**Automatic doner kebab cutting robot with a ten-zone electric V grill**

**Who and why**
- University and municipal canteens. They buy by tender and need steady portions without a skilled cutter.
- Tender terms ask for replacement drives, bearings and controls from the open market for ten years.

**Must do**
- On a spit rated for 150 kg, roast and slice a cone 400 mm across and 700 mm tall.
- Slice its whole height, down to a core of 60 mm.
- Set slices anywhere from 1 to 6 mm.
- Finish one pass, down and back, within 6 s.
- Keep slices warm and fat apart.
- Let staff change the gap between meat and heat by 100 mm.

**Fit and supply**
- Counter-top. At most 1,100 mm wide and 1,400 mm high.
- 1,050 mm deep with the heat forward, 1,300 mm with it fully back.
- At most 230 kg empty.
- Heat: 400 V, three phases and neutral, 32 A. Controls: 230 V. Connected load 16.6 kW.
- One 230 V, 16 A outlet for an electric hand knife.

**Safety and hygiene**
- EN 60204-1 and EN 1672-2.
- A descending head may press a hand with no more than 120 N.
- Everything that meat or fat touches should come off for washing without tools.
- Hot fat, radiant heat and daily wet wiping.

**Volume, cost and maker**
- 150 a year.
- Factory cost of at most €9,000.
- The maker is a catering-equipment metal shop. It has no budget for dedicated forming tools, and its milling machine takes work up to about 800 mm long.

# The design

### What a full cone asks for

The heaviest load is the cone. One of 400 × 700 mm holds only some 90 kg of meat, but the rating is 150 kg. With about 9 kg of spit and plate, that puts 159 × 9.81 = 1,560 N on one bearing. I allow 40 N to feed the blade through the meat. If all of it acted sideways at a radius of 200 mm, it would put 40 × 0.2 = 8 N·m on the spit. The head has to travel more than the cone's height, and inward from its skin to its core.

### Two straight slides beside the spit

A jointed arm could reach everywhere. With a 10 kg head held out 0.8 m, though, its shoulder would carry 10 × 9.81 × 0.8 = 78 N·m at rest, which means a large reducer and brake. I put a column at the left instead. It slides fore and aft by 250 mm, and a cantilevered arm rides 800 mm up and down in it. The blade's edge then works from 267 to 17 mm from the spit axis.

The column runs on two size 20 profile rails, 152 mm apart in height. A 0.6 N·m closed-loop stepper turns a 16 × 10 ball screw and gives 200 N rated, which a current cap in the driver holds to 120. Moving 43 kg at 1 m/s² takes 43 N.

### Lifting the head, and letting go of it

A belt is the cheap way to lift. A 0.64 N·m servo on a 20 mm pulley radius pulls only 0.64 / 0.02 = 32 N, and the head weighs about 98 N, so a belt needs a reducer as well. A second 16 × 10 ball screw gives 340 N rated without one, and shares its mount, coupling, bearings and nut housing with the approach. The screw can run back, so the motor has a power-off brake.

The arm hangs on the nut by two shoulder screws in slots. Going down, only its weight presses: 98 N, enough for the 40 N feed. Except close to the top of the stroke, a hand can lift it 30 mm against the brake.

One rail with two blocks, 85 mm apart, guides the arm. Even if all the weight and the feed pulled the same way at the blade, 408 mm out, each block would see (98 + 40) × 408 / 85 = 660 N, against a 17.8 kN rating.

### Following an uneven cone

A programmed radius fails on a cone that is out of round by more than a slice. A hinged shoe under the blade therefore rests on the meat and turns a Hall angle sensor. Its nose moves about 0.4 mm per degree, and the controller moves the column to hold the shoe at its set angle. Blade, motor and guard sit on a miniature slide. An M6 hand screw moves them against the shoe and sets slices from 0.95 to 7.4 mm.

The 140 mm blade is hardened 420 steel, ground after hardening. A 100 W brushless motor drives it directly at 3,000 rpm, so the rim runs at π × 0.14 × 50 = 22 m/s. The rated 0.32 N·m leaves at most 4.6 N of drag at the edge.

### Turning and releasing the spit

A stepper and a 50:1 worm reducer under the spit deck give 15 N·m rated, against the 8 needed. A taper roller bearing carries the weight. The spit drops onto two 12 mm balls in a V groove, 13.5 mm from the axis. On the 45° flanks they carry 1,560 × 0.0135 = 21 N·m under the full 150 kg, then slip. Nothing has to be unscrewed at the foot; at the top a wing screw frees the holder.

### Keeping 150 kg inside the feet

The column needs the left side and the trays need the front, so the spit stands near the front of the frame. On four feet, the line from front left to front right would pass only 15 mm in front of the spit axis. A fifth foot, under the front tube, moves that line out to 90 mm.

### Ten zones in a V

Two banks of five 1.6 kW tubular heaters stand at 23° and 42°, each with its glass-ceramic pane 257 mm from the spit axis. An energy regulator serves each zone. The zones are split 4/4/2 over the phases. Four draw 6,400 / 230 = 28 A; the last two and the outlet draw 14 + 16 = 30 A.

The reflectors are 840 mm tall. They stand on the floor with 12 mm of free height above, since a rise of 620 K lengthens them by 9 mm.

The grill slides 150 mm on two 20 mm rods and tilts 10° on a jack screw, both by hand. A star knob at the frame's right side locks the slide. Motors here would add two drives for a setting that changes a few times a day. The cost limit decides against them.

### Sheet, tube and a few machined faces

At 150 a year, with no forming tools, the skins, trays and boxes are laser-cut and folded 304, mostly 1.5 and 1.9 mm. The frame is sawn tube and laser-cut plate, welded. Welding pulls the frame out of true, so the rail seats are cut afterwards. The ladder that carries the approach rails is 725 mm long and goes on the mill. The column's spine is about 1,090 mm long and does not, so its seat is ground. Mounts and housings are machined 6061, small enough for bar stock.

Motors, rails, ball screws, reducer, bearings, drivers, contactors and heaters are bought in common sizes, which helps with the ten-year spares clause.

### Cables that move

An energy chain of 55 mm bend radius takes seven cables from the cabinet to the column. Two of them go on in a hanging loop behind a sheet guard and enter the hollow arm. The heaters have their own cord. The stop button and the blade cover's coded switch open a safety relay, whose two contactors cut all four drivers. The lift brake then falls in.

### Building and cleaning

The order is frame, spit drive, approach, spine and lift, arm and head, cabinet, grill with its carriage, trays, spit, and the top arm with its holder last. On each ball screw the end bearing is pressed on while the screw's motor end is still bare, then slides into its seat, so the screw can grow with heat. The drip tray falls 1.5° toward the meat pan, whose strainer keeps the slices above the fat. It lifts out after the spit, lids and channel cover. With the pan out too, two knurled screws under the front tray free it, and it is drawn forward. The pan warmer stays behind, glued to two straps between the frame's bearers and levelled with their tops, so that the tray's floor lies on it. It is bare then, and hot until it cools. The stop button leaves it on, so the controls' 230 V supply is switched off first. Rear hatches open onto the heaters and regulators.

### Check against the brief

- **Cone of 400 × 700 mm, spit rated for 150 kg:** size met. The plate is 444 mm across, and about 795 mm is free under the top holder. The rating isn't shown: plate, foot disc and welds have to be worked out hot.
- **Whole height sliced:** missed. The slice deflector hangs 133 mm below the edge, so the stroke ends with the edge 144 mm above the plate. The foot is left for the hand knife. The shoe hangs below the edge too, so a shorter deflector alone is no cure: may the lowest 144 mm stay hand-cut?
- **Core of 60 mm:** met above the foot, as long as the hand knife keeps the foot trimmed out of the deflector's way; 41 mm at the thinnest slice setting.
- **Slices of 1 to 6 mm:** 0.95 to 7.4 mm as drawn, with hardly any margin at the thin end. Folds and welds vary by more than 0.05 mm, so the shoe's set angle must be trimmed on each machine; evenness to be tested.
- **Pass in 6 s:** to be tested. Travel alone takes 2 × 660 / 300 = 4.4 s.
- **Warm slices, fat apart:** a 150 W plate warms the pan and a strainer lies in it; to be tested.
- **Heat gap of 100 mm:** met. The right pane, the worse one, moves 150 × cos 42° = 111 mm.
- **Size:** met. 987 wide and 1,264 high; 948 deep with the heat forward, about 1,170 with it back and tilted.
- **Mass:** met by estimate, 205 kg.
- **Supply, load and outlet:** supply and outlet met, 30 A on the fullest phase. Load just missed: without what is plugged into the outlet, 16,000 + 150 + 12 × 48 + 1.8 × 24 = 16,770 W before losses. Drive currents must come down.
- **120 N on a hand:** the hanging weight is 98 N, but impact adds to it. With 22 N left, stopping 10 kg from 300 mm/s takes 10 × 0.3² / (2 × 22) = 0.02 m, more than a hand yields: the head needs a soft lower edge or a slower descent. Whether the drive stops within the 30 mm float at 300 mm/s is to be tested. Sideways the motor could push the column with 340 N, so the approach driver's current is capped to hold that to 120 N as well. Feed and acceleration take 40 + 43 = 83 N; the capped push, and whether the rest covers friction, are to be tested.
- **Tool-free washing:** partly missed. Spit, pan, drip tray, front tray, lids, shoe, deflector and blade cover come off by hand. The pan warmer with its earth lead, and the grill's lock, sit on the frame, since on the front tray they would tie it to the machine. Blade and guard need a key. Before release both must get fastenings that a hand can undo. To be worked out are a blade clamp that is tightened by hand, and an edge cover to hold the blade by, put on before it is loosened. The guard needs hand screws that fit into the 8 mm behind the blade, others where the hood is screwed to it, and a plug on its lead. The model has none of these yet; the blade's grip at 3,000 rpm is to be tested.
- **EN 60204-1 and EN 1672-2:** to be tested. Both supplies need a disconnecting switch or a plug within reach; none is drawn yet.
- **Hot fat, radiant heat, wet wiping:** not shown. Heat at the blade motor and water at the open fan slots are to be tested.
- **Ten-year spares:** served by common sizes; supply terms are still to be agreed.
- **Cost:** not costed; parts and labour have yet to be priced against the €9,000. Hand-set heat, shared screw drives and folded sheet serve it.

Other points remain open. The ball coupling slips at less torque as the cone gets lighter. At 70 mm radius, with 20 kg left on it, it holds 20 × 9.81 × 0.0135 = 2.6 N·m before friction, against 40 × 0.07 = 2.8, so the balls must sit further out. At full load it slips above the reducer's 17 N·m rating, so the spit driver's current must be capped. When the head passes the plate on its way to park, with the column 55 mm back from its front end, the plate's rim pushes the shoe through 14 of its 15 degrees; the controller must park it from the front end, clear of the rim. The large panels have their edges broken by hand after cutting, which adds labour.

design.py (build123d, millimetres) builds the pieces and their assembly, and ends with product, the parts list, where each made piece names the folder of its shop programs. Its other words: bodies: what moves as one, the first standing still; joins: how the copies of a body hold; joints: a tree, each at 0 in the pose drawn; stops: copies that meet at the end of a range; couples: gears, screws, belts and cables; followers: pushed along until they touch; springs: their two ends; cables: drawn only; order: each copy with the way it comes from, and how far; show: about six seconds of the product at work; carries: the load of its use; yearly: how many are made in a year; spec: the ratings, loads, sizes and flows of such a product; drives: what moves each axis; tools: tool points with their payload; unit: two parts of one bought reducer or screw. Part 1 of 6:

FILE: design.py
"""Doner cutting robot with a ten-zone electric V grill. Origin on the floor under the spit, x to the right, y to the rear."""
import functools
import math

from build123d import *


# ---------------------------------------------------------------- stock and standards
THIN, SKIN, PANEL, SHELL, STRIP = 0.91, 1.52, 1.9, 1.9, 2.28  # sheet gauges
P3, P5, P6, P10, P13 = 3.04, 4.76, 6.35, 9.53, 12.7  # plate
TUBE, TUBE_WALL = 31.75, 3
BEAM_W, BEAM_H, BEAM_WALL = 25.4, 38.1, 5
POST, POST_WALL = 50.8, 5
PITCH = {3: 0.5, 4: 0.7, 5: 0.8, 6: 1, 8: 1.25, 10: 1.5, 12: 1.75}
CLEARANCE = {3: 3.4, 4: 4.5, 4.2: 4.5, 5: 5.5, 6: 6.6, 8: 9}
PRESS, GRIP = 0.02, 0.012  # how tight a bearing sits in its housing and on its shaft
END_JOURNAL, END_SEAT = 8.005, 22.01  # a 608 bearing is tight on its ball screw, k5, and slides in its seat, H7
SPIT_GRIP = 0.016  # m5 on the spit shaft
PILOT, CLINCH_HOLE = 3.3, 5.4  # for 4.2 tapping screws, and for M4 clinch nuts
CAP_HEAD = {3: 5.5, 4: 7, 5: 8.5, 6: 10, 8: 13}  # ISO 4762
BUTTON_HEAD = {3: 5.7, 4: 7.6, 5: 9.5, 6: 10.5}  # ISO 7380
KEY_AF = {3: 2.5, 4: 3, 5: 4, 6: 5, 8: 6}
CAP, BUTTON, TAPPING, GRUB, SUNK, DOG, SHOULDER, PEG, THUMB = "ISO4762", "ISO7380", "TAPPING", "ISO4026", "ISO10642", "ISO4028", "ISO7379", "PEG", "THUMB"
SHOULDERS = {SHOULDER: (6.5, 10, 10, 4.5), PEG: (5, 2.5, 9, 2)}  # diameter and length of the shoulder, and of the head
BEARINGS = {"608": (8, 22, 7), "6001": (12, 28, 8), "6002": (15, 32, 9), "6205": (25, 52, 15)}
NEMA_SIDE, NEMA_HOLES, NEMA_PILOT, NEMA_SHAFT, NEMA_REACH, NEMA_FLANGE = 56.4, 47.14, 38.1, 8, 21, 5  # NEMA 23
RAIL_W, RAIL_H, RAIL_PITCH, RAIL_SEAT = 20, 17.5, 60, 9  # profile rail size 20
BLOCK_H, BLOCK_W, BLOCK_L, BLOCK_HOLES = 30, 44, 77.5, (36, 32)
SEAT_DEPTH, SEAT_W, SEAT_SPARE = 0.8, 20.4, 2  # each rail lies against one flank of a groove that is cut after welding
RIGHT, LEFT, BACK, FRONT, UP, DOWN = (1, 0, 0), (-1, 0, 0), (0, 1, 0), (0, -1, 0), (0, 0, 1), (0, 0, -1)

# ---------------------------------------------------------------- travels
APPROACH = (-55, 195)
LIFT = (-800, 0)
FLOAT = 30  # how far the lift nut can run on under an arm that is held up
THICKNESS = (-3, 3.5)
FOLLOWER_SWING = 15
GRILL_TRAVEL, GRILL_TILT = 150, 10
WING_SWING = (-5, 30)
PIN_PULL = 12
ZONE_TURN = 300

# ---------------------------------------------------------------- column
COL_X0, COL_X1, COL_Y0, COL_Y1, COL_Z0, COL_Z1 = -500, -378, -277, -100, 48, 1160
COL_MID = (COL_X0 + COL_X1) / 2
COL_TOP = COL_Z1 - PANEL
SLOT_Y0, SLOT_Y1, SLOT_Z0 = -183, -130, 266
SHIELD_X = -347
LIFT_SEAT_Y, LIFT_SEAT_DEPTH = -212, 0.4  # the lift rail's seat, ground after welding
SPINE_X1, SPINE_Y1 = COL_X1 - PANEL, LIFT_SEAT_Y + LIFT_SEAT_DEPTH
SPINE_X0, SPINE_Y0 = SPINE_X1 - POST, SPINE_Y1 - POST
FOOT_X1, FOOT_Y1, FOOT_Z0, FOOT_Z1 = SPINE_X1 + P13, -60, COL_Z0 + SHELL, 264  # the plate that rides on the approach blocks
LIFT_RAIL_X, LIFT_RAIL_Z0, LIFT_RAIL_L = -408, 120, 980
LIFT_BLOCKS_Z = (965, 1050)
LIFT_SEAT = (LIFT_RAIL_X - RAIL_W / 2, LIFT_RAIL_X - RAIL_W / 2 + SEAT_W, LIFT_RAIL_Z0 - SEAT_SPARE, LIFT_RAIL_Z0 + LIFT_RAIL_L + SEAT_SPARE)
CARRIAGE_Y0 = LIFT_SEAT_Y + BLOCK_H
CARRIAGE_Y1 = CARRIAGE_Y0 + P10
SHELF_Z = 255
CROWN_Z = COL_TOP - P10
BUFFER_AT, BUFFER_D, BUFFER_H = (SPINE_X1 + P13 / 2, -168, FOOT_Z1), 20, 18
POD_W, POD_Y, POD_PATH = 128, -332, ((COL_Y0, 622), (-332, 632), (-332, 788), (-303, 820), (COL_Y0, 820))
PANEL_Z, PANEL_BEZEL, PANEL_CUTOUT, PANEL_DEPTH, SCREEN = 712, (106, 130), (93, 119), 36, (68, 88)  # Omron NB3Q
KEYPAD_Z0, KEYPAD_Z1, KEYPAD_CROWN, KEYPAD_W = 821, 911, 925, (63, 81)
KEYS = [(side * x, z) for x, z in ((18, 898), (15.5, 873), (13, 847)) for side in (-1, 1)]
KEY_D, KEY_BOARD, KEY_BOARD_Z, KEY_BOARD_HOLES = 14, (66, 92), 866, (54, 76)
BOARD_T, STANDOFF_L, TACT_H, KEY_TRAVEL, KEY_PLAY, STOP_TRAVEL = 1.6, 8, 4.3, 0.3, 0.5, 5
KEY_PLUGS = {"trunk": (-16, 19.5), "panel": (-23, -6), "lower switch": (-13, -32), "upper switch": (-13, 40)}  # on the board's back
STOP_AT, STOP_HOLE = (-467, 177), 22.3  # 22 mm control gear
VENT_AT = (-448, -250)
POD_HANGER_W, POD_TOP_SCREW_AT = 104, (40, -290)
COLUMN_FAN_AT, RESET_AT, CABLE_HOLE = (-463, 110), (-212, 225), 25

# ---------------------------------------------------------------- ball screw drives, both axes
SCREW_D, NUT_D, NUT_L, NUT_FLANGE, NUT_CIRCLE = 16, 28, 57, 10, 38
HOUSING_W, HOUSING_H, HOUSING_L, HOUSING_HOLES = 57.15, 41.275, 40, (44, 20)
MOUNT_SIDE, MOUNT_L, MOUNT_SHOULDER, MOUNT_ROOM = 57.15, 74, 24, 32
COUPLING_Z = (-67, -37)
LIFT_LEAD, APPROACH_LEAD = 10, 10
NUT_PLAY = 0.25  # the lift nut finds its own place on the screw
LIFT_SCREW_AT = (-463, CARRIAGE_Y1 + NUT_PLAY + HOUSING_H / 2)
LIFT_NUT_Z = 1085
LOOP_Y, LOOP_X, LOOP_TIED_Z, RISER_X = LIFT_SCREW_AT[1] + 31, -482, 730, -435  # the sheet between the lift screw and the arm's cables
BACK_FLANGE, BACK_SCREW_Y = 34, LOOP_Y - 5  # that sheet also keeps the cables off the points of the column back's screws
SWITCH_LEAD_AT, TRIP_Y, TRIP_H = (-328, 108), -74, 5  # the approach switches see only the head of the trip screw
APPROACH_SCREW_X, APPROACH_SCREW_Z, APPROACH_NUT_Y, MOUNT_PLATE_Y = FOOT_X1 + HOUSING_H / 2, 155, -63, 150

# ---------------------------------------------------------------- frame
FRAME_Z0 = 60
FRAME_Z1 = FRAME_Z0 + TUBE
APPROACH_SEAT_X = FOOT_X1 + BLOCK_H
BEAM_X0, BEAM_Y0, BEAM_Y1 = APPROACH_SEAT_X - SEAT_DEPTH, -272, 453
BEAM_X1 = BEAM_X0 + BEAM_W
BEAMS_Z0 = (FRAME_Z0, 212)
BEAM_TOP = BEAMS_Z0[1] + BEAM_H
APPROACH_RAIL_L, APPROACH_BLOCKS_Y = 420, (-176, -96)
SIDE_X0, SIDE_Y0, SIDE_Y1 = 287, 40, 453
CROSS_Y, FRONT_CROSS_Y = (93, 420), -61
BEARERS_X, BEARER_Y0 = (-122, 222), -340
FEET = [(258, CROSS_Y[0]), (258, CROSS_Y[1]), (BEAM_X0 + BEAM_W / 2, -152), (BEAM_X0 + BEAM_W / 2, CROSS_Y[1]), (150, FRONT_CROSS_Y)]
FOOT_H, FOOT_D = 28, 50
POST_X, POST_Y = BEAM_X0 - POST / 2, 366
TOP_ARM_Z, TOP_ARM_W, TOP_ARM_KNEES = 1172, 44, ((-110, 0), (POST_X, 300))

# ---------------------------------------------------------------- spit
DECK_Z = FRAME_Z1 + P10
SPIT_CIRCLE, SPIT_FLANGE_Z, SPIT_TOP_Z = 84, 111, 185
LOWER_BEARING_Z, TAPER_Z, TAPER_T = 97, 150, 16.25
WORM_Y, WORM_RATIO, REDUCER_H, REDUCER_FACE, REDUCER_PILOT, REDUCER_CIRCLE = 30, 50, 58, -55, 55, 65  # size 030 worm reducer
REDUCER_Z = FRAME_Z1 - P6
WORM_Z = REDUCER_Z - REDUCER_H / 2
KEY_Z, KEY_L, KEY_W = 54, 25, 5  # DIN 6885
HUB_D, HUB_Z0, HUB_Z1, HUB_PIN_Z = 42, 186, 220, 200
CAP_D, CAP_H, BAND_D, BAND_H, CAP_LOCK_Z = 46, 9.2, 52, 15, 212  # the cap's pilot, and its band round the body
BALL_D, BALL_R, GROOVE_W = 12, 13.5, 9.6  # the balls bear at 45 degrees in a V groove: under 150 kg they carry 21 N m, then slip half a turn and seat again
CAGE_D, CAGE_LIP_D, CAGE_DEPTH = 12.2, 11.2, 8.4  # the lip keeps each ball in the cap
POCKET_D, POCKET_ANGLE = 14, 118  # a quarter turn of the cap sinks the balls 3.2 and frees the spit; they roll back up a slope of 31 degrees
POCKET_DEPTH = POCKET_D / 2 / math.tan(math.radians(POCKET_ANGLE / 2))
BALL_Z = HUB_Z1 + BALL_D / 2
ROOF_Z = BALL_Z + BALL_D / math.sqrt(2) - GROOVE_W / 2
CENTRE_BALL_D, CENTRE_BALL_Z, CENTRE_SEAT_D, CENTRE_PLAY, STUB_D = 8, 241, 6.2, 0.3, 10.5
CENTRE_RISE = math.sqrt(CENTRE_BALL_D ** 2 - CENTRE_SEAT_D ** 2) / 2
SPIT_FOOT_D, SKIRT_Z, FOOT_SEAT_H, FUNNEL_D, FUNNEL_ANGLE = 54, HUB_Z1, 18, 25, 35  # the funnel finds the centre ball from 10 aside
PLATE_D, PLATE_Z, DISC_D = 444, 322, 160
SPIT_BAR, SPIT_Z0, SPIT_Z1 = 12.7, 295, 1108
BOSS_TOP, HOLDER_SCREW_Z = 1215, 1202

# ---------------------------------------------------------------- trays
TRAY_X0, TRAY_X1, TRAY_Y0, TRAY_Y1, TRAY_Z0, TRAY_Z1 = -245, 335, -445, -75, FRAME_Z1 + BEAM_H, 202
RIM_X0, RIM_X1, RIM_Z = -365, 384, 223
DRIP_X0, DRIP_X1, DRIP_Z, DRIP_L, DRIP_TONGUE, DRIP_RIM, DRIP_FALL = -228, 284, 184.5, 497, 11, 15.5, 1.5  # it falls toward the pan, in degrees
COLLAR_D, COLLAR_BORE, LID_Z = 59, 53, 191
WARMER, WARMER_AT, WARMER_LEAD_X = (310, 190, 8), (50, -230), -80  # under the tray's floor, on the dry side
WARMER_STRAPS_Y = (-290, -170)
RUNNER_Y, RUNNER_H = (-330, -110), 30
BUMPERS = ((-118, -430), (226, -430))
PAN_X0, PAN_X1, PAN_Y0, PAN_Y1, PAN_Z, PAN_BACK_Z, PAN_RIM = -241, 331, -426, -78, TRAY_Z0 + SKIN, 174, 14
CHANNEL_X0, CHANNEL_Z, CHANNEL_Y1, LEDGE_Y1, LEDGE = -365, 262, 138, 80, (226, -256, 212)
PEGS_Y, PEGS_Z, KEYHOLE_L, KEYHOLE_ANGLE = (-245, 55), 241, 12, -10

# ---------------------------------------------------------------- cabinet
CAB_X0, CAB_X1, CAB_Y0, CAB_Y1, CAB_Z1 = -502, BEAM_X0 + PANEL, 140, 455, 958
CHASSIS_X = -400
SUPPLIES_AT, CARRIER = ((212, 811), (212, 553)), (112, 256)
LOGIC_SUPPLY, DRIVE_SUPPLY = (115, 215, 30), (124, 225, 41)
DRIVERS_Y, DRIVERS_Z = (300, 340, 380, 420), 700
CONTROL_AT, CONTROL_BOARD, CONTROL_HOLES = (360, 530), (130, 90), (120, 80)
CONTROL_PLUGS = {"supply": (55, 26), "safety": (55, -26), "approach switches": (-41, -36), "trunk": (-20, -36), "arm": (1, -36)}
DRIVER_PLUGS = [(35 - 27 * k, 36) for k in range(4)]
DIN_Z, DIN_Y0, DIN_L = 360, 160, 280  # EN 60715 rail 35 x 7.5
CONTACTORS = [(y, 45, 68, 76) for y in (187, 233)]  # y, width, height, depth
SAFETY_RELAY, BREAKER, TERMINALS = (290, 18, 125, 86), (320, 36, 85, 72), (385, 90, 56, 48)
CABINET_FAN_AT, MAINS_AT = (-450, 860), (-475, 130)
CAB_EAVE_Z, DRIP_EDGE, POST_SEAL = CAB_Z1 - PANEL, 15, (10, 3)
STEP_X, STEP_Z, STEP_HOLES = -392, 256, ((258, 146), (222, 110))  # the floor steps up over the approach motor
CHAIN, CHAIN_ROOM, CHAIN_R, CHAIN_END_L = (36, 30), (25, 23), 55, 25  # the energy chain from the cabinet's floor to the column's back
CHAIN_X, CHAIN_FOOT_Y, CHAIN_LOW_Z = -418, 225, FRAME_Z0 + PANEL + CHAIN[1] / 2
CHAIN_HIGH_Z = CHAIN_LOW_Z + 2 * CHAIN_R

# ---------------------------------------------------------------- arm and head
ARM_Z0, ARM_Z1, ARM_X0 = 1082, 1142, -372
ARM_MID = (ARM_Z0 + ARM_Z1) / 2
ARM_ROOT_Y, ARM_KNEE_X, HEAD_Y0, HEAD_Y1 = (-256, -150), -180, -325, -268
SENSOR_X, SENSOR_Y1 = -120, -205
NECK_X0, NECK_T, NECK_H, NECK_GROOVE = -430, 19.05, 50.8, (16, 14)
NECK_Y, NECK_BUSH = CARRIAGE_Y1 + 10, 17
CRADLE_X, CRADLE_Y0, CRADLE_Y1 = 47, -376, -253
CRADLE_LEAD_AT, POD_LEAD_X = (-305, ARM_MID + 4), COL_MID - 32
STUB_SIDE, STUB_WALL, STUB_X1 = 57.15, 4, 129
NECK_PINS = [(LIFT_RAIL_X, ARM_MID + side * 17.5) for side in (-1, 1)]
BLADE_D, BLADE_BORE, BLADE_AT, BLADE_TILT, BLADE_BEVEL, BLADE_PIN_R = 140, 12, (0, -242, 1192), 25, 9, 12.5
GUARD_W, GUARD_X, GUARD_V = -12, 75, (-43, 74)  # w runs along the spindle from the blade's face, v up the blade
APRON_X, APRON_L, APRON_ANGLE = 56, 39, 47  # it leads the slices down past the cradle
BRACKET_W, BRACKET_X = -52, 32
SPINDLE_BEARINGS_W, SPINDLE_SCREW_W = (-26, -41), -47
HOOD_X, HOOD_TOP_X, HOOD_V, HOOD_SHOULDER_V, HOOD_Y, HOOD_Z0 = 49, 28, 45, 24, -392, 1115
GASKET, HOOD_W, HOOD_FOOT_V = (5, 1.5), GUARD_W - 1.25, GUARD_V[0] + 3
HOOD_SCREW_AT, HOOD_LUG, HOOD_GUIDE_AT = (-8, -28), 24, (-350, 1126)  # v and w; y and z
TICKS, TICK_ANGLE, TICK_R, TICK_W, TICK_DEPTH = 7, 18, (13, 19), 0.5, 0.3  # 0.05 of slice from tick to tick
SLIDE_Y, SLIDE_H, SLIDE_L = -320, 16, 59  # miniature rail size 15 with the long block
SLIDE_Z = ARM_Z0 + P3
DIAL_Z, NUT_BLOCK_Y0, NUT_BLOCK = 1136, -362, (38.1, 12.7, 40)
PIVOT_Y, PIVOT_Z, FOLLOWER_X = -230, 1114, (-108, 122)
SHOE, SHOE_R = ((-228, 1111), (-214.5, 1090), (-227, 1074)), 6  # wholly under the pivot: its nose gives 0.42 a degree either way from the set angle of 0
FOLLOWER_STOP_R, FOLLOWER_DRIVE_R = 26, 12
REED_AT, REED_LEAD_AT = (57, 63), (39, 22)
DEFLECTOR_X0, DEFLECTOR_X1, DEFLECTOR_KNEE_Z, DEFLECTOR_TOE = -122, STUB_X1 + P5 + 0.5, 1068, (-299, 996)

# ---------------------------------------------------------------- grill
GRILL_X0, GRILL_X1, GRILL_Y1, GRILL_Z0, GRILL_Z1, GRILL_NOSE_Y = -295, 340, 400, 281, 1140, 72
GRILL_FLOOR, GRILL_ROOF = GRILL_Z0 + P5, GRILL_Z1 - SHELL
APEX, BANK_ANGLES, BANK_OFFSET = (50, 298), (23, -42), 142
WINDOW_W, WINDOW_Z = 240, (318, 1096)
PANE = (238, 816, 4)  # lifted 34 by its grip, a pane clears the sill and swings out
LINER_W, REFLECTOR_Y, INSULATION_T, WRAP_T, WRAP_Y = 252, 36, 25, 15, 8
GROWTH, LINER_SCREW_Y = 12, 22  # a reflector stands on the floor and grows 9 when hot, up along two guide screws
HEATER_W, HEATER_D, HEATER_Y, ROW_PITCH, ROWS = 192, 8.5, 18, 24.4, 6
HEATER_GLAND = 14  # M14 x 1.5
GRILL_MID, ZONE_PITCH = (GRILL_FLOOR + GRILL_ROOF) / 2, 157
LINER_MID = GRILL_MID - GROWTH / 2
ZONES_Z = [LINER_MID + ZONE_PITCH * k for k in range(-2, 3)]
GRIP_W, GRIP_OUT, GRIP_Z, GRIP_D, GRIP_R = 54, 14, (324, 346), 4, 6
WINGS = ((-266, 140, -117), (238, 99, -51.5))  # pivot and heading
WING_Z0, WING_Z1, WING_L, WING_STOP_R = 292, GRILL_ROOF - 3.9, 72, 22
BOX_PATH = ((GRILL_X1, 141), (398, 148), (478, 259), (478, 345), (GRILL_X1, 345))
KNOB_D, KNOB_PITCH = 58, 118.5
KNOBS = [(s, z - KNOB_PITCH * k) for k in range(5) for s, z in ((92, 994), (36, 934))]
SOCKET_AT, BOX_Y1 = (96, 326), BOX_PATH[-1][1]
HEAT_GLAND_AT, HEAT_BLOCK_AT, HEAT_BLOCK_H, HEAT_LEADS_Y = (382, 305), (382, 270), 32, 300
HEAT_CORD, HEAT_CORD_GLAND = 19, 32  # rubber cord H07RN-F 5G6 in a gland M32 x 1.5
FUSES_AT, FUSE_HOLE, FUSE_L = [(362 + 19 * k, 350 + 28 * (k % 2)) for k in range(6)], 12.2, 42
RCD_AT, RCD_BOX, RCD_KEYS = (372, 205), (44, 74, 38), (20, 30)  # the socket's residual current device, with its keys through the floor
BOX_HATCH, GRILL_HATCH, HATCH_LAP = (366, 456, 425, 1100), (-250, 296, 338, 1094), 18  # the openings in x and z
HANDLE_Y, HANDLE_Z, HANDLE_SPAN, HANDLE_OUT = 104, 381, 94, 45
ROD_D, ROD_Z, RODS_X, BUSH_H = 20, 121, (-272.65, 303), 21
ROD_BLOCK, ROD_PLAY, ROD_SHIFT = (31.75, 15.875, 50), 0.3, 1  # the rods are clamped where the carriage puts them
ROD_BLOCKS_Y = ((CROSS_Y[0], CROSS_Y[1]), (50, 443))
BUSH_L, RODS_L = 50, [round(y1 - y0 + ROD_BLOCK[1]) for y0, y1 in ROD_BLOCKS_Y]
BUSHES_Y = (CROSS_Y[0] + (ROD_BLOCK[1] + BUSH_L) / 2, CROSS_Y[1] - (ROD_BLOCK[1] + BUSH_L) / 2 - GRILL_TRAVEL)
CHEEKS_X = (RODS_X[0] - BUSH_H, RODS_X[1] + BUSH_H)  # inner faces of the carriage's sides
TIE_AT, TILT_AT, TILT_STOP_AT = (181, 160), (215, 260), (372, 234)
LUG_GAP = 1.5  # between two weldments
LUGS_X = (CHEEKS_X[0] + LUG_GAP, CHEEKS_X[1] - LUG_GAP - P6)
JACK_NUT, JACK_L, JACK_TIP_R, PAD_Z = (25.4, 50, 19.05), 80, 4, 222  # the screw that tilts the grill
JACK_AT = (LUGS_X[1] - JACK_NUT[0] / 2, 445)
LOCK_X, LOCK_Z, LOCK_D, LOCK_Y, LOCK_BLOCK = 347, 170, 9.525, 75, (38.1, 19.05, 31.75)
LOCK_X0 = SIDE_X0 + TUBE + P6  # the outer face of the plate that holds the lock block


# ================================================================ ways of drawing
def at_x(x):
    return Plane.YZ.offset(x)


def at_y(y):
    """Sketches on it are in x and z, and grow toward the front."""
    return Plane.XZ.offset(-y)


def at_z(z):
    return Plane.XY.offset(z)


def pointing(point, way, across=None):
    """A place whose z axis points that way."""
    return Location(Plane(point, x_dir=across, z_dir=way))


def polar(radius, degrees):
    return radius * math.cos(math.radians(degrees)), radius * math.sin(math.radians(degrees))


def grid(dx, dy, x=0, y=0):
    return [(x + i * dx / 2, y + j * dy / 2) for i in (-1, 1) for j in (-1, 1)]


def rectangle(x0, x1, y0, y1):
    return [(x0, y0), (x1, y0), (x1, y1), (x0, y1)]


def block(x0, x1, y0, y1, z0, z1, mode=Mode.ADD):
    with Locations(((x0 + x1) / 2, (y0 + y1) / 2, (z0 + z1) / 2)):
        Box(abs(x1 - x0), abs(y1 - y0), abs(z1 - z0), mode=mode)


def pegs(plane, points, d, length, mode=Mode.ADD):
    """Cylinders that stand on a plane."""
    with Locations(*[plane.location * Pos(u, v, length / 2) for u, v in points]):
        Cylinder(d / 2, abs(length), mode=mode)


def holes(plane, points, d, depth):
    pegs(plane, points, d, depth, Mode.SUBTRACT)


def drilled(plane, points, d, depth):
    """Blind holes that go down from a plane and end in the drill's point."""
    holes(plane, points, d, -depth)
    with Locations(*[plane.location * Pos(u, v, -depth - 0.15 * d) for u, v in points]):
        Cone(0, d / 2, 0.3 * d, mode=Mode.SUBTRACT)


def disc(d, z0, z1, mode=Mode.ADD):
    pegs(at_z(z0), [(0, 0)], d, z1 - z0, mode)


def slab(plane, points, thickness, radius=0, mode=Mode.ADD):
    """An outline on a plane, extruded."""
    with BuildSketch(plane) as outline:
        Polygon(*points, align=None)
        if radius:
            fillet(outline.vertices(), radius)
    extrude(outline.sketch, thickness, dir=plane.z_dir, mode=mode)


def window(plane, points, depth, radius=0):
    slab(plane, points, depth, radius, Mode.SUBTRACT)


def slots(plane, points, length, width, depth, angle=0):
    with BuildSketch(plane) as outline:
        with Locations(*points):
            SlotOverall(length, width, rotation=angle)
    extrude(outline.sketch, depth, dir=plane.z_dir, mode=Mode.SUBTRACT)


def curved_slot(plane, centre, radius, start, sweep, width, depth):
    with BuildSketch(plane) as outline:
        SlotArc(Edge.make_circle(radius, Plane((*centre, 0)), start, start + sweep), width)
    extrude(outline.sketch, depth, dir=plane.z_dir, mode=Mode.SUBTRACT)


def hexagon(across, z0, z1, mode=Mode.ADD):
    slab(at_z(z0), [polar(across / math.sqrt(3), 60 * k) for k in range(6)], z1 - z0, mode=mode)


def box_tube(plane, centre, w, h, wall, length):
    with BuildSketch(plane) as section:
        with Locations(centre):
            RectangleRounded(w, h, wall + 1)
            RectangleRounded(w - 2 * wall, h - 2 * wall, 1, mode=Mode.SUBTRACT)
    extrude(section.sketch, length, dir=plane.z_dir)


def chamfered(profile):
    """The corners of a half section (r, z); a third number breaks that corner."""
    corners = []
    for k, corner in enumerate(profile):
        if len(corner) == 2:
            corners.append(corner)
            continue
        for other in (profile[k - 1], profile[(k + 1) % len(profile)]):
            share = corner[2] / math.dist(corner[:2], other[:2])
            corners.append(tuple(a + (b - a) * share for a, b in zip(corner[:2], other[:2])))
    return corners


def turned(profile):
    with BuildSketch(Plane.XZ) as half:
        Polygon(*chamfered(profile), align=None)
    revolve(half.sketch, Axis.Z)


def wire(points, d, radius):
    with BuildLine() as path:
        FilletPolyline(*points, radius=radius)
    with BuildSketch(Plane(points[0], z_dir=Vector(points[1]) - Vector(points[0]))) as section:
        Circle(d / 2)
    sweep(section.sketch, path.wire())


def facet(plane, points):
    return [plane.from_local_coords(p) for p in points]


def strip(plane, path, length):
    """The facets of a section that runs straight out of a plane."""
    return [facet(plane, [(*a, 0), (*b, 0), (*b, length), (*a, length)]) for a, b in zip(path, path[1:])]


def flange(a, b, reach):
    """The facet that hangs on the edge from a to b."""
    return [Vector(a), Vector(b), Vector(b) + Vector(reach), Vector(a) + Vector(reach)]


def bend_radius(t):
    return t if t < 3 else 1.25 * t


def fold(t, metal, *facets):
    """One folded blank. The facets are its sharp-cornered outlines on one face of the sheet, and the metal lies that way from the first.
    Each facet is bent from the first earlier one that it meets; where it meets others, a corner is left open for the weld."""
    facets, r = [[Vector(p) for p in points] for points in facets], bend_radius(t)
    rims = [list(zip(points, points[1:] + points[:1])) for points in facets]
    spins = [sum((a.cross(b) for a, b in rim), Vector()).normalized() for rim in rims]
    faces = [Face(Wire.make_polygon(points)) for points in facets]
    sides, bends = [spins[0] * math.copysign(1, spins[0].dot(Vector(metal)))], []
    for child in range(1, len(facets)):
        for parent in range(child):
            for (a, b), (c, d) in ((p, q) for p in rims[parent] for q in rims[child]):
                along = (b - a).normalized()
                low, high = sorted(((c - a).dot(along), (d - a).dot(along)))
                low, high = max(low, 0), min(high, (b - a).length)
                if high - low < 1 or max((p - a).cross(along).length for p in (c, d)) > 1e-4:
                    continue
                into = (spins[parent].cross(along), spins[child].cross((d - c).normalized()))
                angle, outside, bent = math.acos(-into[0].dot(into[1])), into[1].dot(sides[parent]) > 0, len(sides) == child
                back = (t * outside + r * bent) * math.tan(angle / 2) + 0.15 * (not bent)
                for k, way in zip((parent, child), into):
                    ends = (a + along * (low - 1.5 * t) - way * 0.1, a + along * (high + 1.5 * t) - way * 0.1)
                    faces[k] = (faces[k] - Face(Wire.make_polygon(flange(*ends, way * (back + 0.1))))).faces().sort_by(SortBy.AREA)[-1]
                if bent:
                    hinge = into[1].cross(into[0]).normalized()
                    sides.append(sides[parent].rotate(Axis((0, 0, 0), hinge), math.degrees(angle)))
                    bends.append((parent, child, a, along, into, back, hinge, angle, r + t if outside else -r))
    solids = [Solid.extrude(face, side * t) for face, side in zip(faces, sides)]
    for parent, child, a, along, into, back, hinge, angle, lift in bends:
        spans = [sorted((Vector(v) - a).dot(along) for v in faces[k].vertices() if (Vector(v) - a - way * back).cross(along).length < 1e-4) for k, way in zip((parent, child), into)]
        low = max(s[0] for s in spans) + 0.6 * t * (abs(spans[0][0] - spans[1][0]) > 1e-4)
        high = min(s[-1] for s in spans) - 0.6 * t * (abs(spans[0][-1] - spans[1][-1]) > 1e-4)
        root = a + into[0] * back
        section = Face(Wire.make_polygon(flange(root + along * low, root + along * high, sides[parent] * t)))
        solids.append(Solid.revolve(section, math.degrees(angle), Axis(root + sides[parent] * lift, hinge)))
    add(solids)


class Screws:
    """Like screws: the points under their heads and the ways they go in, in each of the frames."""

    def __init__(self, name, kind, d, length, points, way, frames=(Location(),)):
        ways = way if isinstance(way, list) else [way] * len(points)
        self.name, self.kind, self.d, self.length = name, kind, d, length
        self.own = [pointing(p, -Vector(w)) for p, w in zip(points, ways)]
        self.places = [frame * place for frame in frames for place in self.own]
        self.names = [f"{name}-{k + 1}" for k in range(len(self.places))]
        self.bought = f"{kind} {'' if kind == TAPPING else 'M'}{d}x{length}"

    def copies(self):
        return [place * make_screw(self.kind, self.d, self.length) for place in self.places]

    def bore(self, d, depth, own):
        with Locations(*[place * Pos(0, 0, (0.2 - depth) / 2) for place in (self.own if own else self.places)]):
            Cylinder(d / 2, depth + 0.2, mode=Mode.SUBTRACT)

    def clear(self, own=False):
        self.bore(CLEARANCE[self.d], self.length, own)

    def tap(self, depth=None, own=False):
        self.bore(PILOT if self.kind == TAPPING else self.d, depth or self.length + 1, own)

    def tap_blind(self, own=False):
        self.bore(self.d - PITCH[self.d], self.length + 4 * PITCH[self.d], own)
        self.bore(self.d, self.length + 2 * PITCH[self.d], own)

    def steps(self, frame=None, travel=0):
        """Steps of assembly: one for each direction that the screws come from."""
        ways = {}
        for k, place in enumerate(self.places):
            if frame in (None, k // len(self.own)):
                ways.setdefault(tuple(round(v, 5) + 0.0 for v in place.z_axis.direction), []).append(self.names[k])
        return [{"put": names, "from": way, "travel": travel or self.length + 4} for way, names in ways.items()]


# ================================================================ frames
LIFT_DRIVE = Pos(*LIFT_SCREW_AT, SHELF_Z)
APPROACH_DRIVE = pointing((APPROACH_SCREW_X, MOUNT_PLATE_Y + P10, APPROACH_SCREW_Z), FRONT, DOWN)
DRIVES = (APPROACH_DRIVE, LIFT_DRIVE)
APPROACH_THREAD, LIFT_THREAD = MOUNT_PLATE_Y - BEAM_Y0, CROWN_Z - SHELF_Z
NUTS = (APPROACH_DRIVE * Pos(0, 0, MOUNT_PLATE_Y + P10 - APPROACH_NUT_Y), Pos(*LIFT_SCREW_AT, LIFT_NUT_Z))
SCREW_ENDS = (APPROACH_DRIVE * Pos(0, 0, APPROACH_THREAD), LIFT_DRIVE * Pos(0, 0, LIFT_THREAD))
SPIT_MOTOR = pointing((REDUCER_FACE, WORM_Y, WORM_Z), RIGHT, DOWN)
APPROACH_RAILS = [pointing((APPROACH_SEAT_X, BEAM_Y0 + APPROACH_RAIL_L / 2, z + BEAM_H / 2), LEFT, BACK) for z in BEAMS_Z0]
LIFT_RAIL = pointing((LIFT_RAIL_X, LIFT_SEAT_Y, LIFT_RAIL_Z0 + LIFT_RAIL_L / 2), BACK, UP)
APPROACH_BLOCKS = [pointing((APPROACH_SEAT_X, y, z + BEAM_H / 2), LEFT, BACK) for z in BEAMS_Z0 for y in APPROACH_BLOCKS_Y]
LIFT_BLOCKS = [pointing((LIFT_RAIL_X, LIFT_SEAT_Y, z), BACK, UP) for z in LIFT_BLOCKS_Z]
APPROACH_SWITCHES = [pointing((FOOT_X1 + TRIP_H + 1.5, TRIP_Y + y, FRAME_Z0 + BEAM_H), UP, RIGHT) for y in (APPROACH[0] - 2, APPROACH[1] + 2)]
LIFT_SWITCHES = [pointing((SPINE_X0, CARRIAGE_Y0 - 2, z), LEFT, FRONT) for z in (280, 1138)]
HEAD_PLANE = Plane(BLADE_AT, x_dir=LEFT, z_dir=(0, *polar(1, BLADE_TILT)))
HEAD = HEAD_PLANE.location
SPINDLE_WAY, BLADE_UP = tuple(HEAD_PLANE.z_dir), tuple(HEAD_PLANE.y_dir)
BLADE_MOTOR = HEAD * Pos(0, 0, BRACKET_W - P5)
DRIP = Pos(0, TRAY_Y1, DRIP_Z) * Rot(DRIP_FALL, 0, 0)
COLLAR_AT = (0, -TRAY_Y1)
CHAIN_FOOT = pointing((CHAIN_X, CHAIN_FOOT_Y, CHAIN_LOW_Z), BACK, LEFT)
CHAIN_FLANGE = pointing((CHAIN_X, COL_Y1, CHAIN_HIGH_Z), BACK, LEFT)
SLIDE = pointing((0, SLIDE_Y, SLIDE_Z), UP, BACK)
DIAL = pointing((0, CRADLE_Y0, DIAL_Z), FRONT, RIGHT)
PULL = pointing((STUB_X1, PIVOT_Y, PIVOT_Z), RIGHT, BACK)
SENSOR = pointing((SENSOR_X + P5, PIVOT_Y, PIVOT_Z), RIGHT, BACK)
BANKS = [Pos(*APEX) * Rot(0, 0, angle) * Pos(side * BANK_OFFSET, 0) for angle, side in zip(BANK_ANGLES, (-1, 1))]
BANK_TURNS = (180, 0)  # the left bank is the right one upside down, so all terminals lie at the apex
HEATERS = [bank * Pos(0, 0, z) * Rot(0, turn, 0) for bank, turn in zip(BANKS, BANK_TURNS) for z in ZONES_Z]
HEATER_END = (ROWS - 1) * ROW_PITCH / 2
WING_PIVOTS = [Pos(x, y) * Rot(0, 0, heading) for x, y, heading in WINGS]
KNOB_ALONG = (Vector(BOX_PATH[2]) - Vector(BOX_PATH[1])).normalized()
KNOB_FACE = Plane((*BOX_PATH[1], 0), x_dir=KNOB_ALONG, z_dir=KNOB_ALONG.cross(Vector(UP)))
SWITCHES = [KNOB_FACE.location * Pos(s, z) for s, z in KNOBS]
SOCKET = KNOB_FACE.location * Pos(*SOCKET_AT)
BUSHES = [pointing((x, y, ROD_Z), way, UP) for x, way in zip(CHEEKS_X, (RIGHT, LEFT)) for y in BUSHES_Y]
ROD_BLOCKS = [Pos(x, y, FRAME_Z1) for x, ys in zip(RODS_X, ROD_BLOCKS_Y) for y in ys]
EARTHS = (pointing((CHASSIS_X + SHELL, 405, 305), LEFT, FRONT), pointing((-205, FRONT_CROSS_Y + TUBE / 2, 118), BACK, DOWN), pointing((462, 325, GRILL_Z0), UP, LEFT),
          pointing((240, 355, GRILL_Z0), UP, RIGHT), pointing((-460, CAB_Y1, 270), FRONT, UP))  # on chassis, frame, knob box, grill and cabinet
EARTH_SHEETS = (SHELL, SKIN, SKIN, P5, PANEL)
HEAT_BLOCK = Pos(*HEAT_BLOCK_AT, GRILL_Z0 + SKIN)
FUSES = [pointing((x, BOX_Y1, z), BACK, RIGHT) for x, z in FUSES_AT]
JACK = Pos(*JACK_AT, PAD_Z + JACK_L)
GRIP_LEGS = [bank * pointing((side * GRIP_W / 2, PANEL, GRIP_Z[0]), BACK, RIGHT) for bank in BANKS for side in (-1, 1)]
FANS = (pointing((COLUMN_FAN_AT[0], COL_Y1 - PANEL, COLUMN_FAN_AT[1]), FRONT, RIGHT), pointing((CABINET_FAN_AT[0], CAB_Y1 - PANEL, CABINET_FAN_AT[1]), FRONT, RIGHT))
FAN_SIDE, FAN_T, FAN_HOLES, FAN_BORE = 60, 15, 50, 4.3
GLANDS = (pointing((MAINS_AT[0], CAB_Y1, MAINS_AT[1]), BACK), pointing((HEAT_GLAND_AT[0], BOX_Y1, HEAT_GLAND_AT[1]), BACK))
STOP = pointing((STOP_AT[0], COL_Y0 - 1, STOP_AT[1]), FRONT, RIGHT)
RESET = pointing((COL_X0, *RESET_AT), LEFT, FRONT)
RCD = Pos(*RCD_AT, GRILL_Z0 + SKIN)
KEY_BOARD_PLACE = pointing((COL_MID, COL_Y0 + STANDOFF_L + BOARD_T, KEY_BOARD_Z), FRONT, RIGHT)
TOUCH_PANEL = pointing((COL_MID, POD_Y, PANEL_Z), FRONT, RIGHT)


def on_chassis(y, z, out=0):
    return pointing((CHASSIS_X - out, y, z), LEFT, FRONT)


def in_head(x, v, w):
    return HEAD_PLANE.from_local_coords((-x, v, w))


def drip_z(y):
    """The underside of the drip tray."""
    return DRIP_Z + (y - TRAY_Y1) * math.tan(math.radians(DRIP_FALL))


def rail_holes(length):
    count = (length - 14) // RAIL_PITCH + 1
    return [((k - (count - 1) / 2) * RAIL_PITCH, 0) for k in range(count)]


def lifted(points, z):
    return [(x, y, z) for x, y in points]


def round_hatch(opening, y, rows):
    """Screws down both sides of a hatch."""
    x0, x1, z0, z1 = opening
    return [(x, y, z0 + (z1 - z0) * (k + 0.5) / rows) for x in (x0 - HATCH_LAP / 2, x1 + HATCH_LAP / 2) for k in range(rows)]


CONTROL_PLACE = on_chassis(*CONTROL_AT, STANDOFF_L - SHELL)
NEMA_PATTERN = grid(NEMA_HOLES, NEMA_HOLES)
NUT_PATTERN = [polar(NUT_CIRCLE / 2, 45 + 90 * k) for k in range(4)]
SPIT_PATTERN = [polar(SPIT_CIRCLE / 2, 45 + 90 * k) for k in range(4)]
REDUCER_PATTERN = [polar(REDUCER_CIRCLE / 2, 90 * k) for k in range(4)]
SUPPLY_HOLES, DRIVER_HOLES, SWITCH_HOLES, LIMIT_HOLES, SLIDE_HOLES = grid(50, 150), [(0, -56), (0, 56)], [(-14, 0), (14, 0)], [(35, 0), (42, 0)], grid(25, 25)

# ================================================================ screws
APPROACH_RAIL_SCREWS = Screws("Approach rail screw", CAP, 5, 16, lifted(rail_holes(APPROACH_RAIL_L), RAIL_SEAT), DOWN, APPROACH_RAILS)
LIFT_RAIL_SCREWS = Screws("Lift rail screw", CAP, 5, 16, lifted(rail_holes(LIFT_RAIL_L), RAIL_SEAT), DOWN, [LIFT_RAIL])
FOOT_SCREWS = Screws("Foot plate screw", CAP, 5, 18, lifted(grid(*BLOCK_HOLES), BLOCK_H + P13), DOWN, APPROACH_BLOCKS)
CARRIAGE_SCREWS = Screws("Carriage screw", CAP, 5, 16, lifted(grid(*BLOCK_HOLES), BLOCK_H + P10 + 1), DOWN, LIFT_BLOCKS)
MOUNT_SCREWS = Screws("Mount screw", CAP, 5, 20, lifted(NEMA_PATTERN, P10), DOWN, DRIVES)
MOTOR_SCREWS = Screws("Motor screw", CAP, 5, 14, lifted(NEMA_PATTERN, -MOUNT_L - NEMA_FLANGE), UP, DRIVES)
NUT_SCREWS = Screws("Nut screw", CAP, 5, 20, lifted(NUT_PATTERN, -NUT_FLANGE), UP, NUTS)
APPROACH_NUT_SCREWS = Screws("Approach housing screw", CAP, 5, 22, [(x, -HOUSING_H / 2 - P13, z) for x, z in grid(*HOUSING_HOLES, 0, HOUSING_L / 2)], BACK, NUTS[:1])
LIFT_NUT_SCREWS = Screws("Lift housing screw", SHOULDER, 5, 9.5, [(side * HOUSING_HOLES[0] / 2, -HOUSING_H / 2, (HOUSING_L + HOUSING_HOLES[1]) / 2) for side in (-1, 1)], BACK, NUTS[1:])
TRIP_SCREW = Screws("Trip screw", CAP, 5, 10, [(FOOT_X1, TRIP_Y, FRAME_Z0 + BEAM_H + 12)], LEFT)
CAP_LOCK_SCREWS = Screws("Cap lock screw", DOG, 6, 8, [(0, side * BAND_D / 2, CAP_LOCK_Z) for side in (-1, 1)], [BACK, FRONT])
APPROACH_SWITCH_SCREWS = Screws("Approach switch screw", CAP, 3, 25, lifted(LIMIT_HOLES, 20), DOWN, APPROACH_SWITCHES)
LIFT_SWITCH_SCREWS = Screws("Lift switch screw", CAP, 3, 25, lifted(LIMIT_HOLES, 20), DOWN, LIFT_SWITCHES)
SPIT_SCREWS = Screws("Spit housing screw", CAP, 6, 25, lifted(SPIT_PATTERN, SPIT_FLANGE_Z), DOWN)
REDUCER_SCREWS = Screws("Reducer screw", BUTTON, 6, 16, lifted(REDUCER_PATTERN, FRAME_Z1), DOWN)
SPIT_MOTOR_SCREWS = Screws("Spit motor screw", CAP, 5, 14, lifted(NEMA_PATTERN, -NEMA_FLANGE), UP, [SPIT_MOTOR])
TOP_ARM_SCREWS = Screws("Top arm screw", BUTTON, 6, 20, lifted(grid(24, 24, POST_X, POST_Y), TOP_ARM_Z + P13), DOWN)
FLOOR_SCREWS = Screws("Column floor screw", BUTTON, 5, 12, [(SPINE_X1 + P13 / 2, y, COL_Z0) for y in (-240, -136)], UP)
SHELL_SCREWS = Screws("Column shell screw", TAPPING, 4.2, 9.5, [(x, COL_Y0, 63) for x in (-470, -400)], BACK)
LIP_SCREWS = Screws("Slot lip screw", BUTTON, 4, 8, [(COL_X1 + SKIN, -221, z) for z in (294, 702, 1040)], LEFT)
BACK_SCREWS = Screws("Column back screw", TAPPING, 4.2, 9.5, [(COL_X0, BACK_SCREW_Y, z) for z in (160, 500, 800, 1100)] + [(-410, COL_Y1, 63)], [RIGHT] * 4 + [FRONT])
CAP_SCREWS = Screws("Column cap screw", BUTTON, 4, 10, lifted([(-484, -250), (-484, -196), (-400, -196), (-400, -136)], COL_Z1), DOWN)
POD_SCREWS = Screws("Pod screw", TAPPING, 4.2, 9.5, [(x, COL_Y0 + PANEL, z) for x, z in grid(62, 178, COL_MID, 721)], FRONT)
POD_TOP_SCREWS = Screws("Pod top screw", TAPPING, 4.2, 9.5, [(COL_MID + side * POD_TOP_SCREW_AT[0], POD_TOP_SCREW_AT[1], POD_PATH[-1][1]) for side in (-1, 1)], DOWN)
CHAIN_FLANGE_SCREWS = Screws("Chain flange screw", TAPPING, 4.2, 9.5, [(side * (CHAIN[0] / 2 + 5), 0, 3) for side in (-1, 1)], DOWN, [CHAIN_FLANGE])
CHAIN_FOOT_SCREWS = Screws("Chain foot screw", TAPPING, 4.2, 9.5, [(CHAIN[0] / 2 + 8, 3 - CHAIN[1] / 2, z) for z in (6, CHAIN_END_L - 6)], FRONT, [CHAIN_FOOT])
PANEL_SCREWS = Screws("Panel clamp screw", BUTTON, 4, 8, [(0, y, -PANEL_DEPTH - SKIN) for y in (-35, 35)], UP, [TOUCH_PANEL])
KEY_BOARD_SCREWS = Screws("Keypad board screw", BUTTON, 3, 6, lifted(grid(*KEY_BOARD_HOLES), 0), UP, [KEY_BOARD_PLACE])
LOOP_SCREWS = Screws("Cable guard screw", BUTTON, 4, 8, [(x, LOOP_Y + THIN, z + P10 / 2) for x in (-472, -454) for z in (SHELF_Z, CROWN_Z)], FRONT)
FAN_SCREWS = Screws("Fan screw", TAPPING, 5, 12, lifted(grid(FAN_HOLES, FAN_HOLES), -PANEL), UP, FANS)
NECK_SCREWS = Screws("Neck screw", CAP, 6, 20, [(x, CARRIAGE_Y1 + NECK_T - 6.5, z) for x, z in grid(24, 35, LIFT_RAIL_X, ARM_MID)], FRONT)
SLIDE_RAIL_SCREWS = Screws("Slide rail screw", BUTTON, 4, 8, [(x, 0, -P3) for x in (-20, 20)], UP, [SLIDE])
SLIDE_SCREWS = Screws("Bracket screw", CAP, 3, 8, lifted(SLIDE_HOLES, SLIDE_H + P5), DOWN, [SLIDE])
NUT_BLOCK_SCREWS = Screws("Thickness nut screw", CAP, 4, 12, [(x, NUT_BLOCK_Y0 + NUT_BLOCK[1] / 2, SLIDE_Z + SLIDE_H) for x in (-13, 13)], UP)
BLADE_MOTOR_SCREWS = Screws("Blade motor screw", CAP, 4, 20, lifted(NEMA_PATTERN, BRACKET_W - P5 - NEMA_FLANGE), UP, [HEAD])
GUARD_SCREWS = Screws("Guard screw", BUTTON, 4, 10, [(*polar(25, 45 + 90 * k), GUARD_W + SHELL) for k in range(4)], DOWN, [HEAD])
HOOD_SCREWS = Screws("Hood screw", BUTTON, 4, 8, [(side * HOOD_X, *HOOD_SCREW_AT) for side in (-1, 1)], [RIGHT, LEFT], [HEAD])
HOOD_GUIDES = Screws("Hood guide screw", PEG, 4, 5, [(side * CRADLE_X, *HOOD_GUIDE_AT) for side in (-1, 1)], [RIGHT, LEFT])
SPINDLE_SCREW = Screws("Spindle set screw", GRUB, 4, 4, [(0, 7.5, SPINDLE_SCREW_W)], FRONT, [HEAD])
BLADE_SCREW = Screws("Blade screw", SUNK, 6, 16, [(0, 0, 4.5)], DOWN, [HEAD])
DIAL_SCREW = Screws("Knob set screw", GRUB, 3, 6, [(0, -9, 24.5)], BACK, [DIAL])
SENSOR_SCREWS = Screws("Sensor screw", BUTTON, 3, 8, [(0, y, 3) for y in (-17, 17)], DOWN, [SENSOR])
DEFLECTOR_SCREWS = Screws("Deflector screw", THUMB, 4, 8, [(x, -312, ARM_Z1 + SKIN) for x in (-88, 92)], DOWN)
CABINET_SCREWS = Screws("Cabinet screw", BUTTON, 5, 10, [(CAB_X1, POST_Y, z) for z in (320, 600, 900)], LEFT)
DOOR_SCREWS = Screws("Door screw", TAPPING, 4.2, 9.5, [(CAB_X0 - PANEL, y, z) for y in (CAB_Y0 + 12, CAB_Y1 - 12) for z in (110, 505, 900)], RIGHT)
LID_SCREWS = Screws("Cabinet end screw", TAPPING, 4.2, 9.5, [(x, y, FRAME_Z0 + 12) for y in (CAB_Y0, CAB_Y1) for x in (-470, -415)], [BACK, BACK, FRONT, FRONT])
CHASSIS_SCREWS = Screws("Chassis screw", TAPPING, 4.2, 9.5, [(x, CAB_Y0, z) for x, z in grid(24, 31, -444, 354.5)] + [(-414, CAB_Y1, z) for z in (330, 760)], [BACK] * 4 + [FRONT] * 2)
SUPPLY_SCREWS = Screws("Supply screw", BUTTON, 4, 6, lifted(SUPPLY_HOLES, 0), UP, [on_chassis(*at) for at in SUPPLIES_AT])

CARRIER_SCREWS = Screws("Carrier screw", TAPPING, 4.2, 9.5, lifted(grid(80, CARRIER[1] - 14), SHELL), DOWN, [on_chassis(*at) for at in SUPPLIES_AT])
DRIVER_SCREWS = Screws("Driver screw", TAPPING, 4.2, 9.5, lifted(DRIVER_HOLES, 4), DOWN, [on_chassis(y, DRIVERS_Z) for y in DRIVERS_Y])
CONTROL_SCREWS = Screws("Control board screw", BUTTON, 3, 6, lifted(grid(*CONTROL_HOLES), BOARD_T), DOWN, [CONTROL_PLACE])
DIN_SCREWS = Screws("DIN rail screw", TAPPING, 4.2, 9.5, [(CHASSIS_X - 1, DIN_Y0 + y, DIN_Z) for y in (12, DIN_L - 12)], RIGHT)
END_CAP_SCREWS = Screws("Beam cap screw", BUTTON, 4, 10, [(BEAM_X0 + BEAM_W / 2, BEAM_Y0 - SKIN, z) for z in (118, 192)], BACK)
SIDE_COVER_SCREWS = Screws("Beam cover screw", BUTTON, 4, 8, [(BEAM_X1 + SKIN, y, 238) for y in (200, 430)], LEFT)
CHANNEL_SCREWS = Screws("Channel cover screw", PEG, 4, 5, [(BEAM_X1 + SKIN, y, PEGS_Z) for y in PEGS_Y], LEFT)
RUNNERS_X = (BEARERS_X[0] - BEAM_W / 2 - SHELL, BEARERS_X[1] + BEAM_W / 2)
TRAY_SCREWS = Screws("Tray screw", THUMB, 4, 8, [(x, sum(RUNNER_Y) / 2, TRAY_Z0 - BEAM_H / 2) for x in (RUNNERS_X[0], RUNNERS_X[1] + SHELL)], [RIGHT, LEFT])
LOCK_SCREWS = Screws("Lock block screw", BUTTON, 4, 12, [(LOCK_X0 - P6, LOCK_Y, LOCK_Z + z) for z in (-10.5, 10.5)], RIGHT)
BUSH_SCREWS = Screws("Bush screw", BUTTON, 6, 16, lifted(grid(40, 40), -P6), UP, BUSHES)
ROD_SCREWS = Screws("Rod set screw", GRUB, 6, 10, [(0, 0, ROD_Z - FRAME_Z1 + ROD_D / 2 + 10)], DOWN, ROD_BLOCKS)
REFLECTOR_SCREWS = Screws("Reflector screw", TAPPING, 4.2, 13, [(x, LINER_SCREW_Y, GRILL_Z0) for x in (-70, 70)], UP, BANKS)
GUIDE_SCREWS = Screws("Reflector guide screw", TAPPING, 4.2, 25, [(x, LINER_SCREW_Y, GRILL_Z1) for x in (-90, 90)], DOWN, BANKS)
ROOF_SCREWS = Screws("Grill top screw", TAPPING, 4.2, 9.5, [(x, y, GRILL_Z1) for x, ys in ((GRILL_X0 + 12, (205, 360)), (GRILL_X1 - 12, (125, 360))) for y in ys], DOWN)
CASING_SCREWS = Screws("Casing screw", TAPPING, 4.2, 9.5, [(x, y, z) for x, y in ((GRILL_X0, 166), (GRILL_X1, 84)) for z in (500, 800, 1100)], [RIGHT] * 3 + [LEFT] * 3)
SILL_SCREWS = Screws("Casing sill screw", BUTTON, 4, 8, [(x, GRILL_Y1, GRILL_Z0 + 24) for x in (-220, 20, 260)], FRONT)
EAVE_SCREWS = Screws("Casing eave screw", TAPPING, 4.2, 9.5, [(x, GRILL_Y1 + SHELL, GRILL_Z1 - 14) for x in (-220, 20, 260)], FRONT)
BOX_SCREWS = Screws("Knob box screw", TAPPING, 4.2, 9.5, [(x, y, z) for x, y in ((GRILL_X1 - PANEL, 153), (GRILL_X1 + SKIN, 357)) for z in (330, 710, 1090)], [RIGHT] * 3 + [LEFT] * 3)
SWITCH_SCREWS = Screws("Zone switch screw", BUTTON, 4, 6, lifted(SWITCH_HOLES, 0), DOWN, SWITCHES)
HATCH_SCREWS = Screws("Grill hatch screw", TAPPING, 4.2, 9.5, round_hatch(GRILL_HATCH, GRILL_Y1 + SKIN, 3), FRONT)
BOX_HATCH_SCREWS = Screws("Box hatch screw", TAPPING, 4.2, 9.5, round_hatch(BOX_HATCH, BOX_Y1 + SKIN, 3), FRONT)
WRAP_SCREWS = Screws("Insulation screw", TAPPING, 4.2, 22, [(side * (LINER_W / 2 + WRAP_T + 1.2), LINER_SCREW_Y, z) for side in (-1, 1) for z in (LINER_MID - 370, LINER_MID, LINER_MID + 370)], [RIGHT] * 3 + [LEFT] * 3, BANKS)
JACK_SCREWS = Screws("Jack nut screw", BUTTON, 6, 16, [(LUGS_X[1] + P6, JACK_AT[1] + y, GRILL_Z0 + JACK_NUT[2] / 2) for y in (-16, 16)], LEFT)
BLOCK_SCREWS = Screws("Terminal block screw", BUTTON, 4, 10, [(x, 0, -SKIN) for x in (-25, 25)], UP, [HEAT_BLOCK])
RCD_SCREWS = Screws("Socket RCD screw", BUTTON, 4, 8, [(0, y, -SKIN) for y in (-29, 29)], UP, [RCD])
SOCKET_SCREWS = Screws("Socket screw", TAPPING, 4.2, 9.5, [(-19, 27, 4), (19, -27, 4)], DOWN, [SOCKET])
HANDLE_SCREWS = Screws("Handle screw", BUTTON, 6, 12, [(GRILL_X1 - PANEL, HANDLE_Y, HANDLE_Z + side * HANDLE_SPAN / 2) for side in (-1, 1)], RIGHT)
WING_SCREWS = Screws("Wing screw", BUTTON, 6, 16, [(0, 0, GRILL_Z1)], DOWN, WING_PIVOTS)
SCREWS = [value for value in list(globals().values()) if isinstance(value, Screws)]


# ================================================================ frame
def beam(k):
    box_tube(at_y(BEAM_Y1), (BEAM_X0 + BEAM_W / 2, BEAMS_Z0[k] + BEAM_H / 2), BEAM_W, BEAM_H, BEAM_WALL, BEAM_Y1 - BEAM_Y0)
    slots(Plane(APPROACH_RAILS[k]), [(0, (SEAT_W - RAIL_W) / 2)], APPROACH_RAIL_L + SEAT_SPARE + SEAT_W, SEAT_W, SEAT_DEPTH)
    APPROACH_RAIL_SCREWS.tap()


def stud_holes():
    """Room for the feet's studs in the bottom wall of a tube."""
    holes(at_z(FRAME_Z0), FEET, 13, BEAM_WALL + 1)


def make_lower_beam():
    with BuildPart() as part:
        beam(0)
        stud_holes()
        APPROACH_SWITCH_SCREWS.tap()
    return part.part


def make_upper_beam():
    with BuildPart() as part:
        beam(1)
        SIDE_COVER_SCREWS.tap()
        CHANNEL_SCREWS.tap()
    return part.part


def beam_post(y, reach):
    """A plate between the two beams that reaches out round the ball screw."""
    low, high, half = FRAME_Z0 + BEAM_H, BEAMS_Z0[1], MOUNT_SIDE / 2 + 4
    slab(at_y(y + P10), [(BEAM_X1 - 1, low), (BEAM_X1 - 1, high), (BEAM_X0 + 1, high), (reach, APPROACH_SCREW_Z + half), (reach, APPROACH_SCREW_Z - half), (BEAM_X0 + 1, low)], P10)
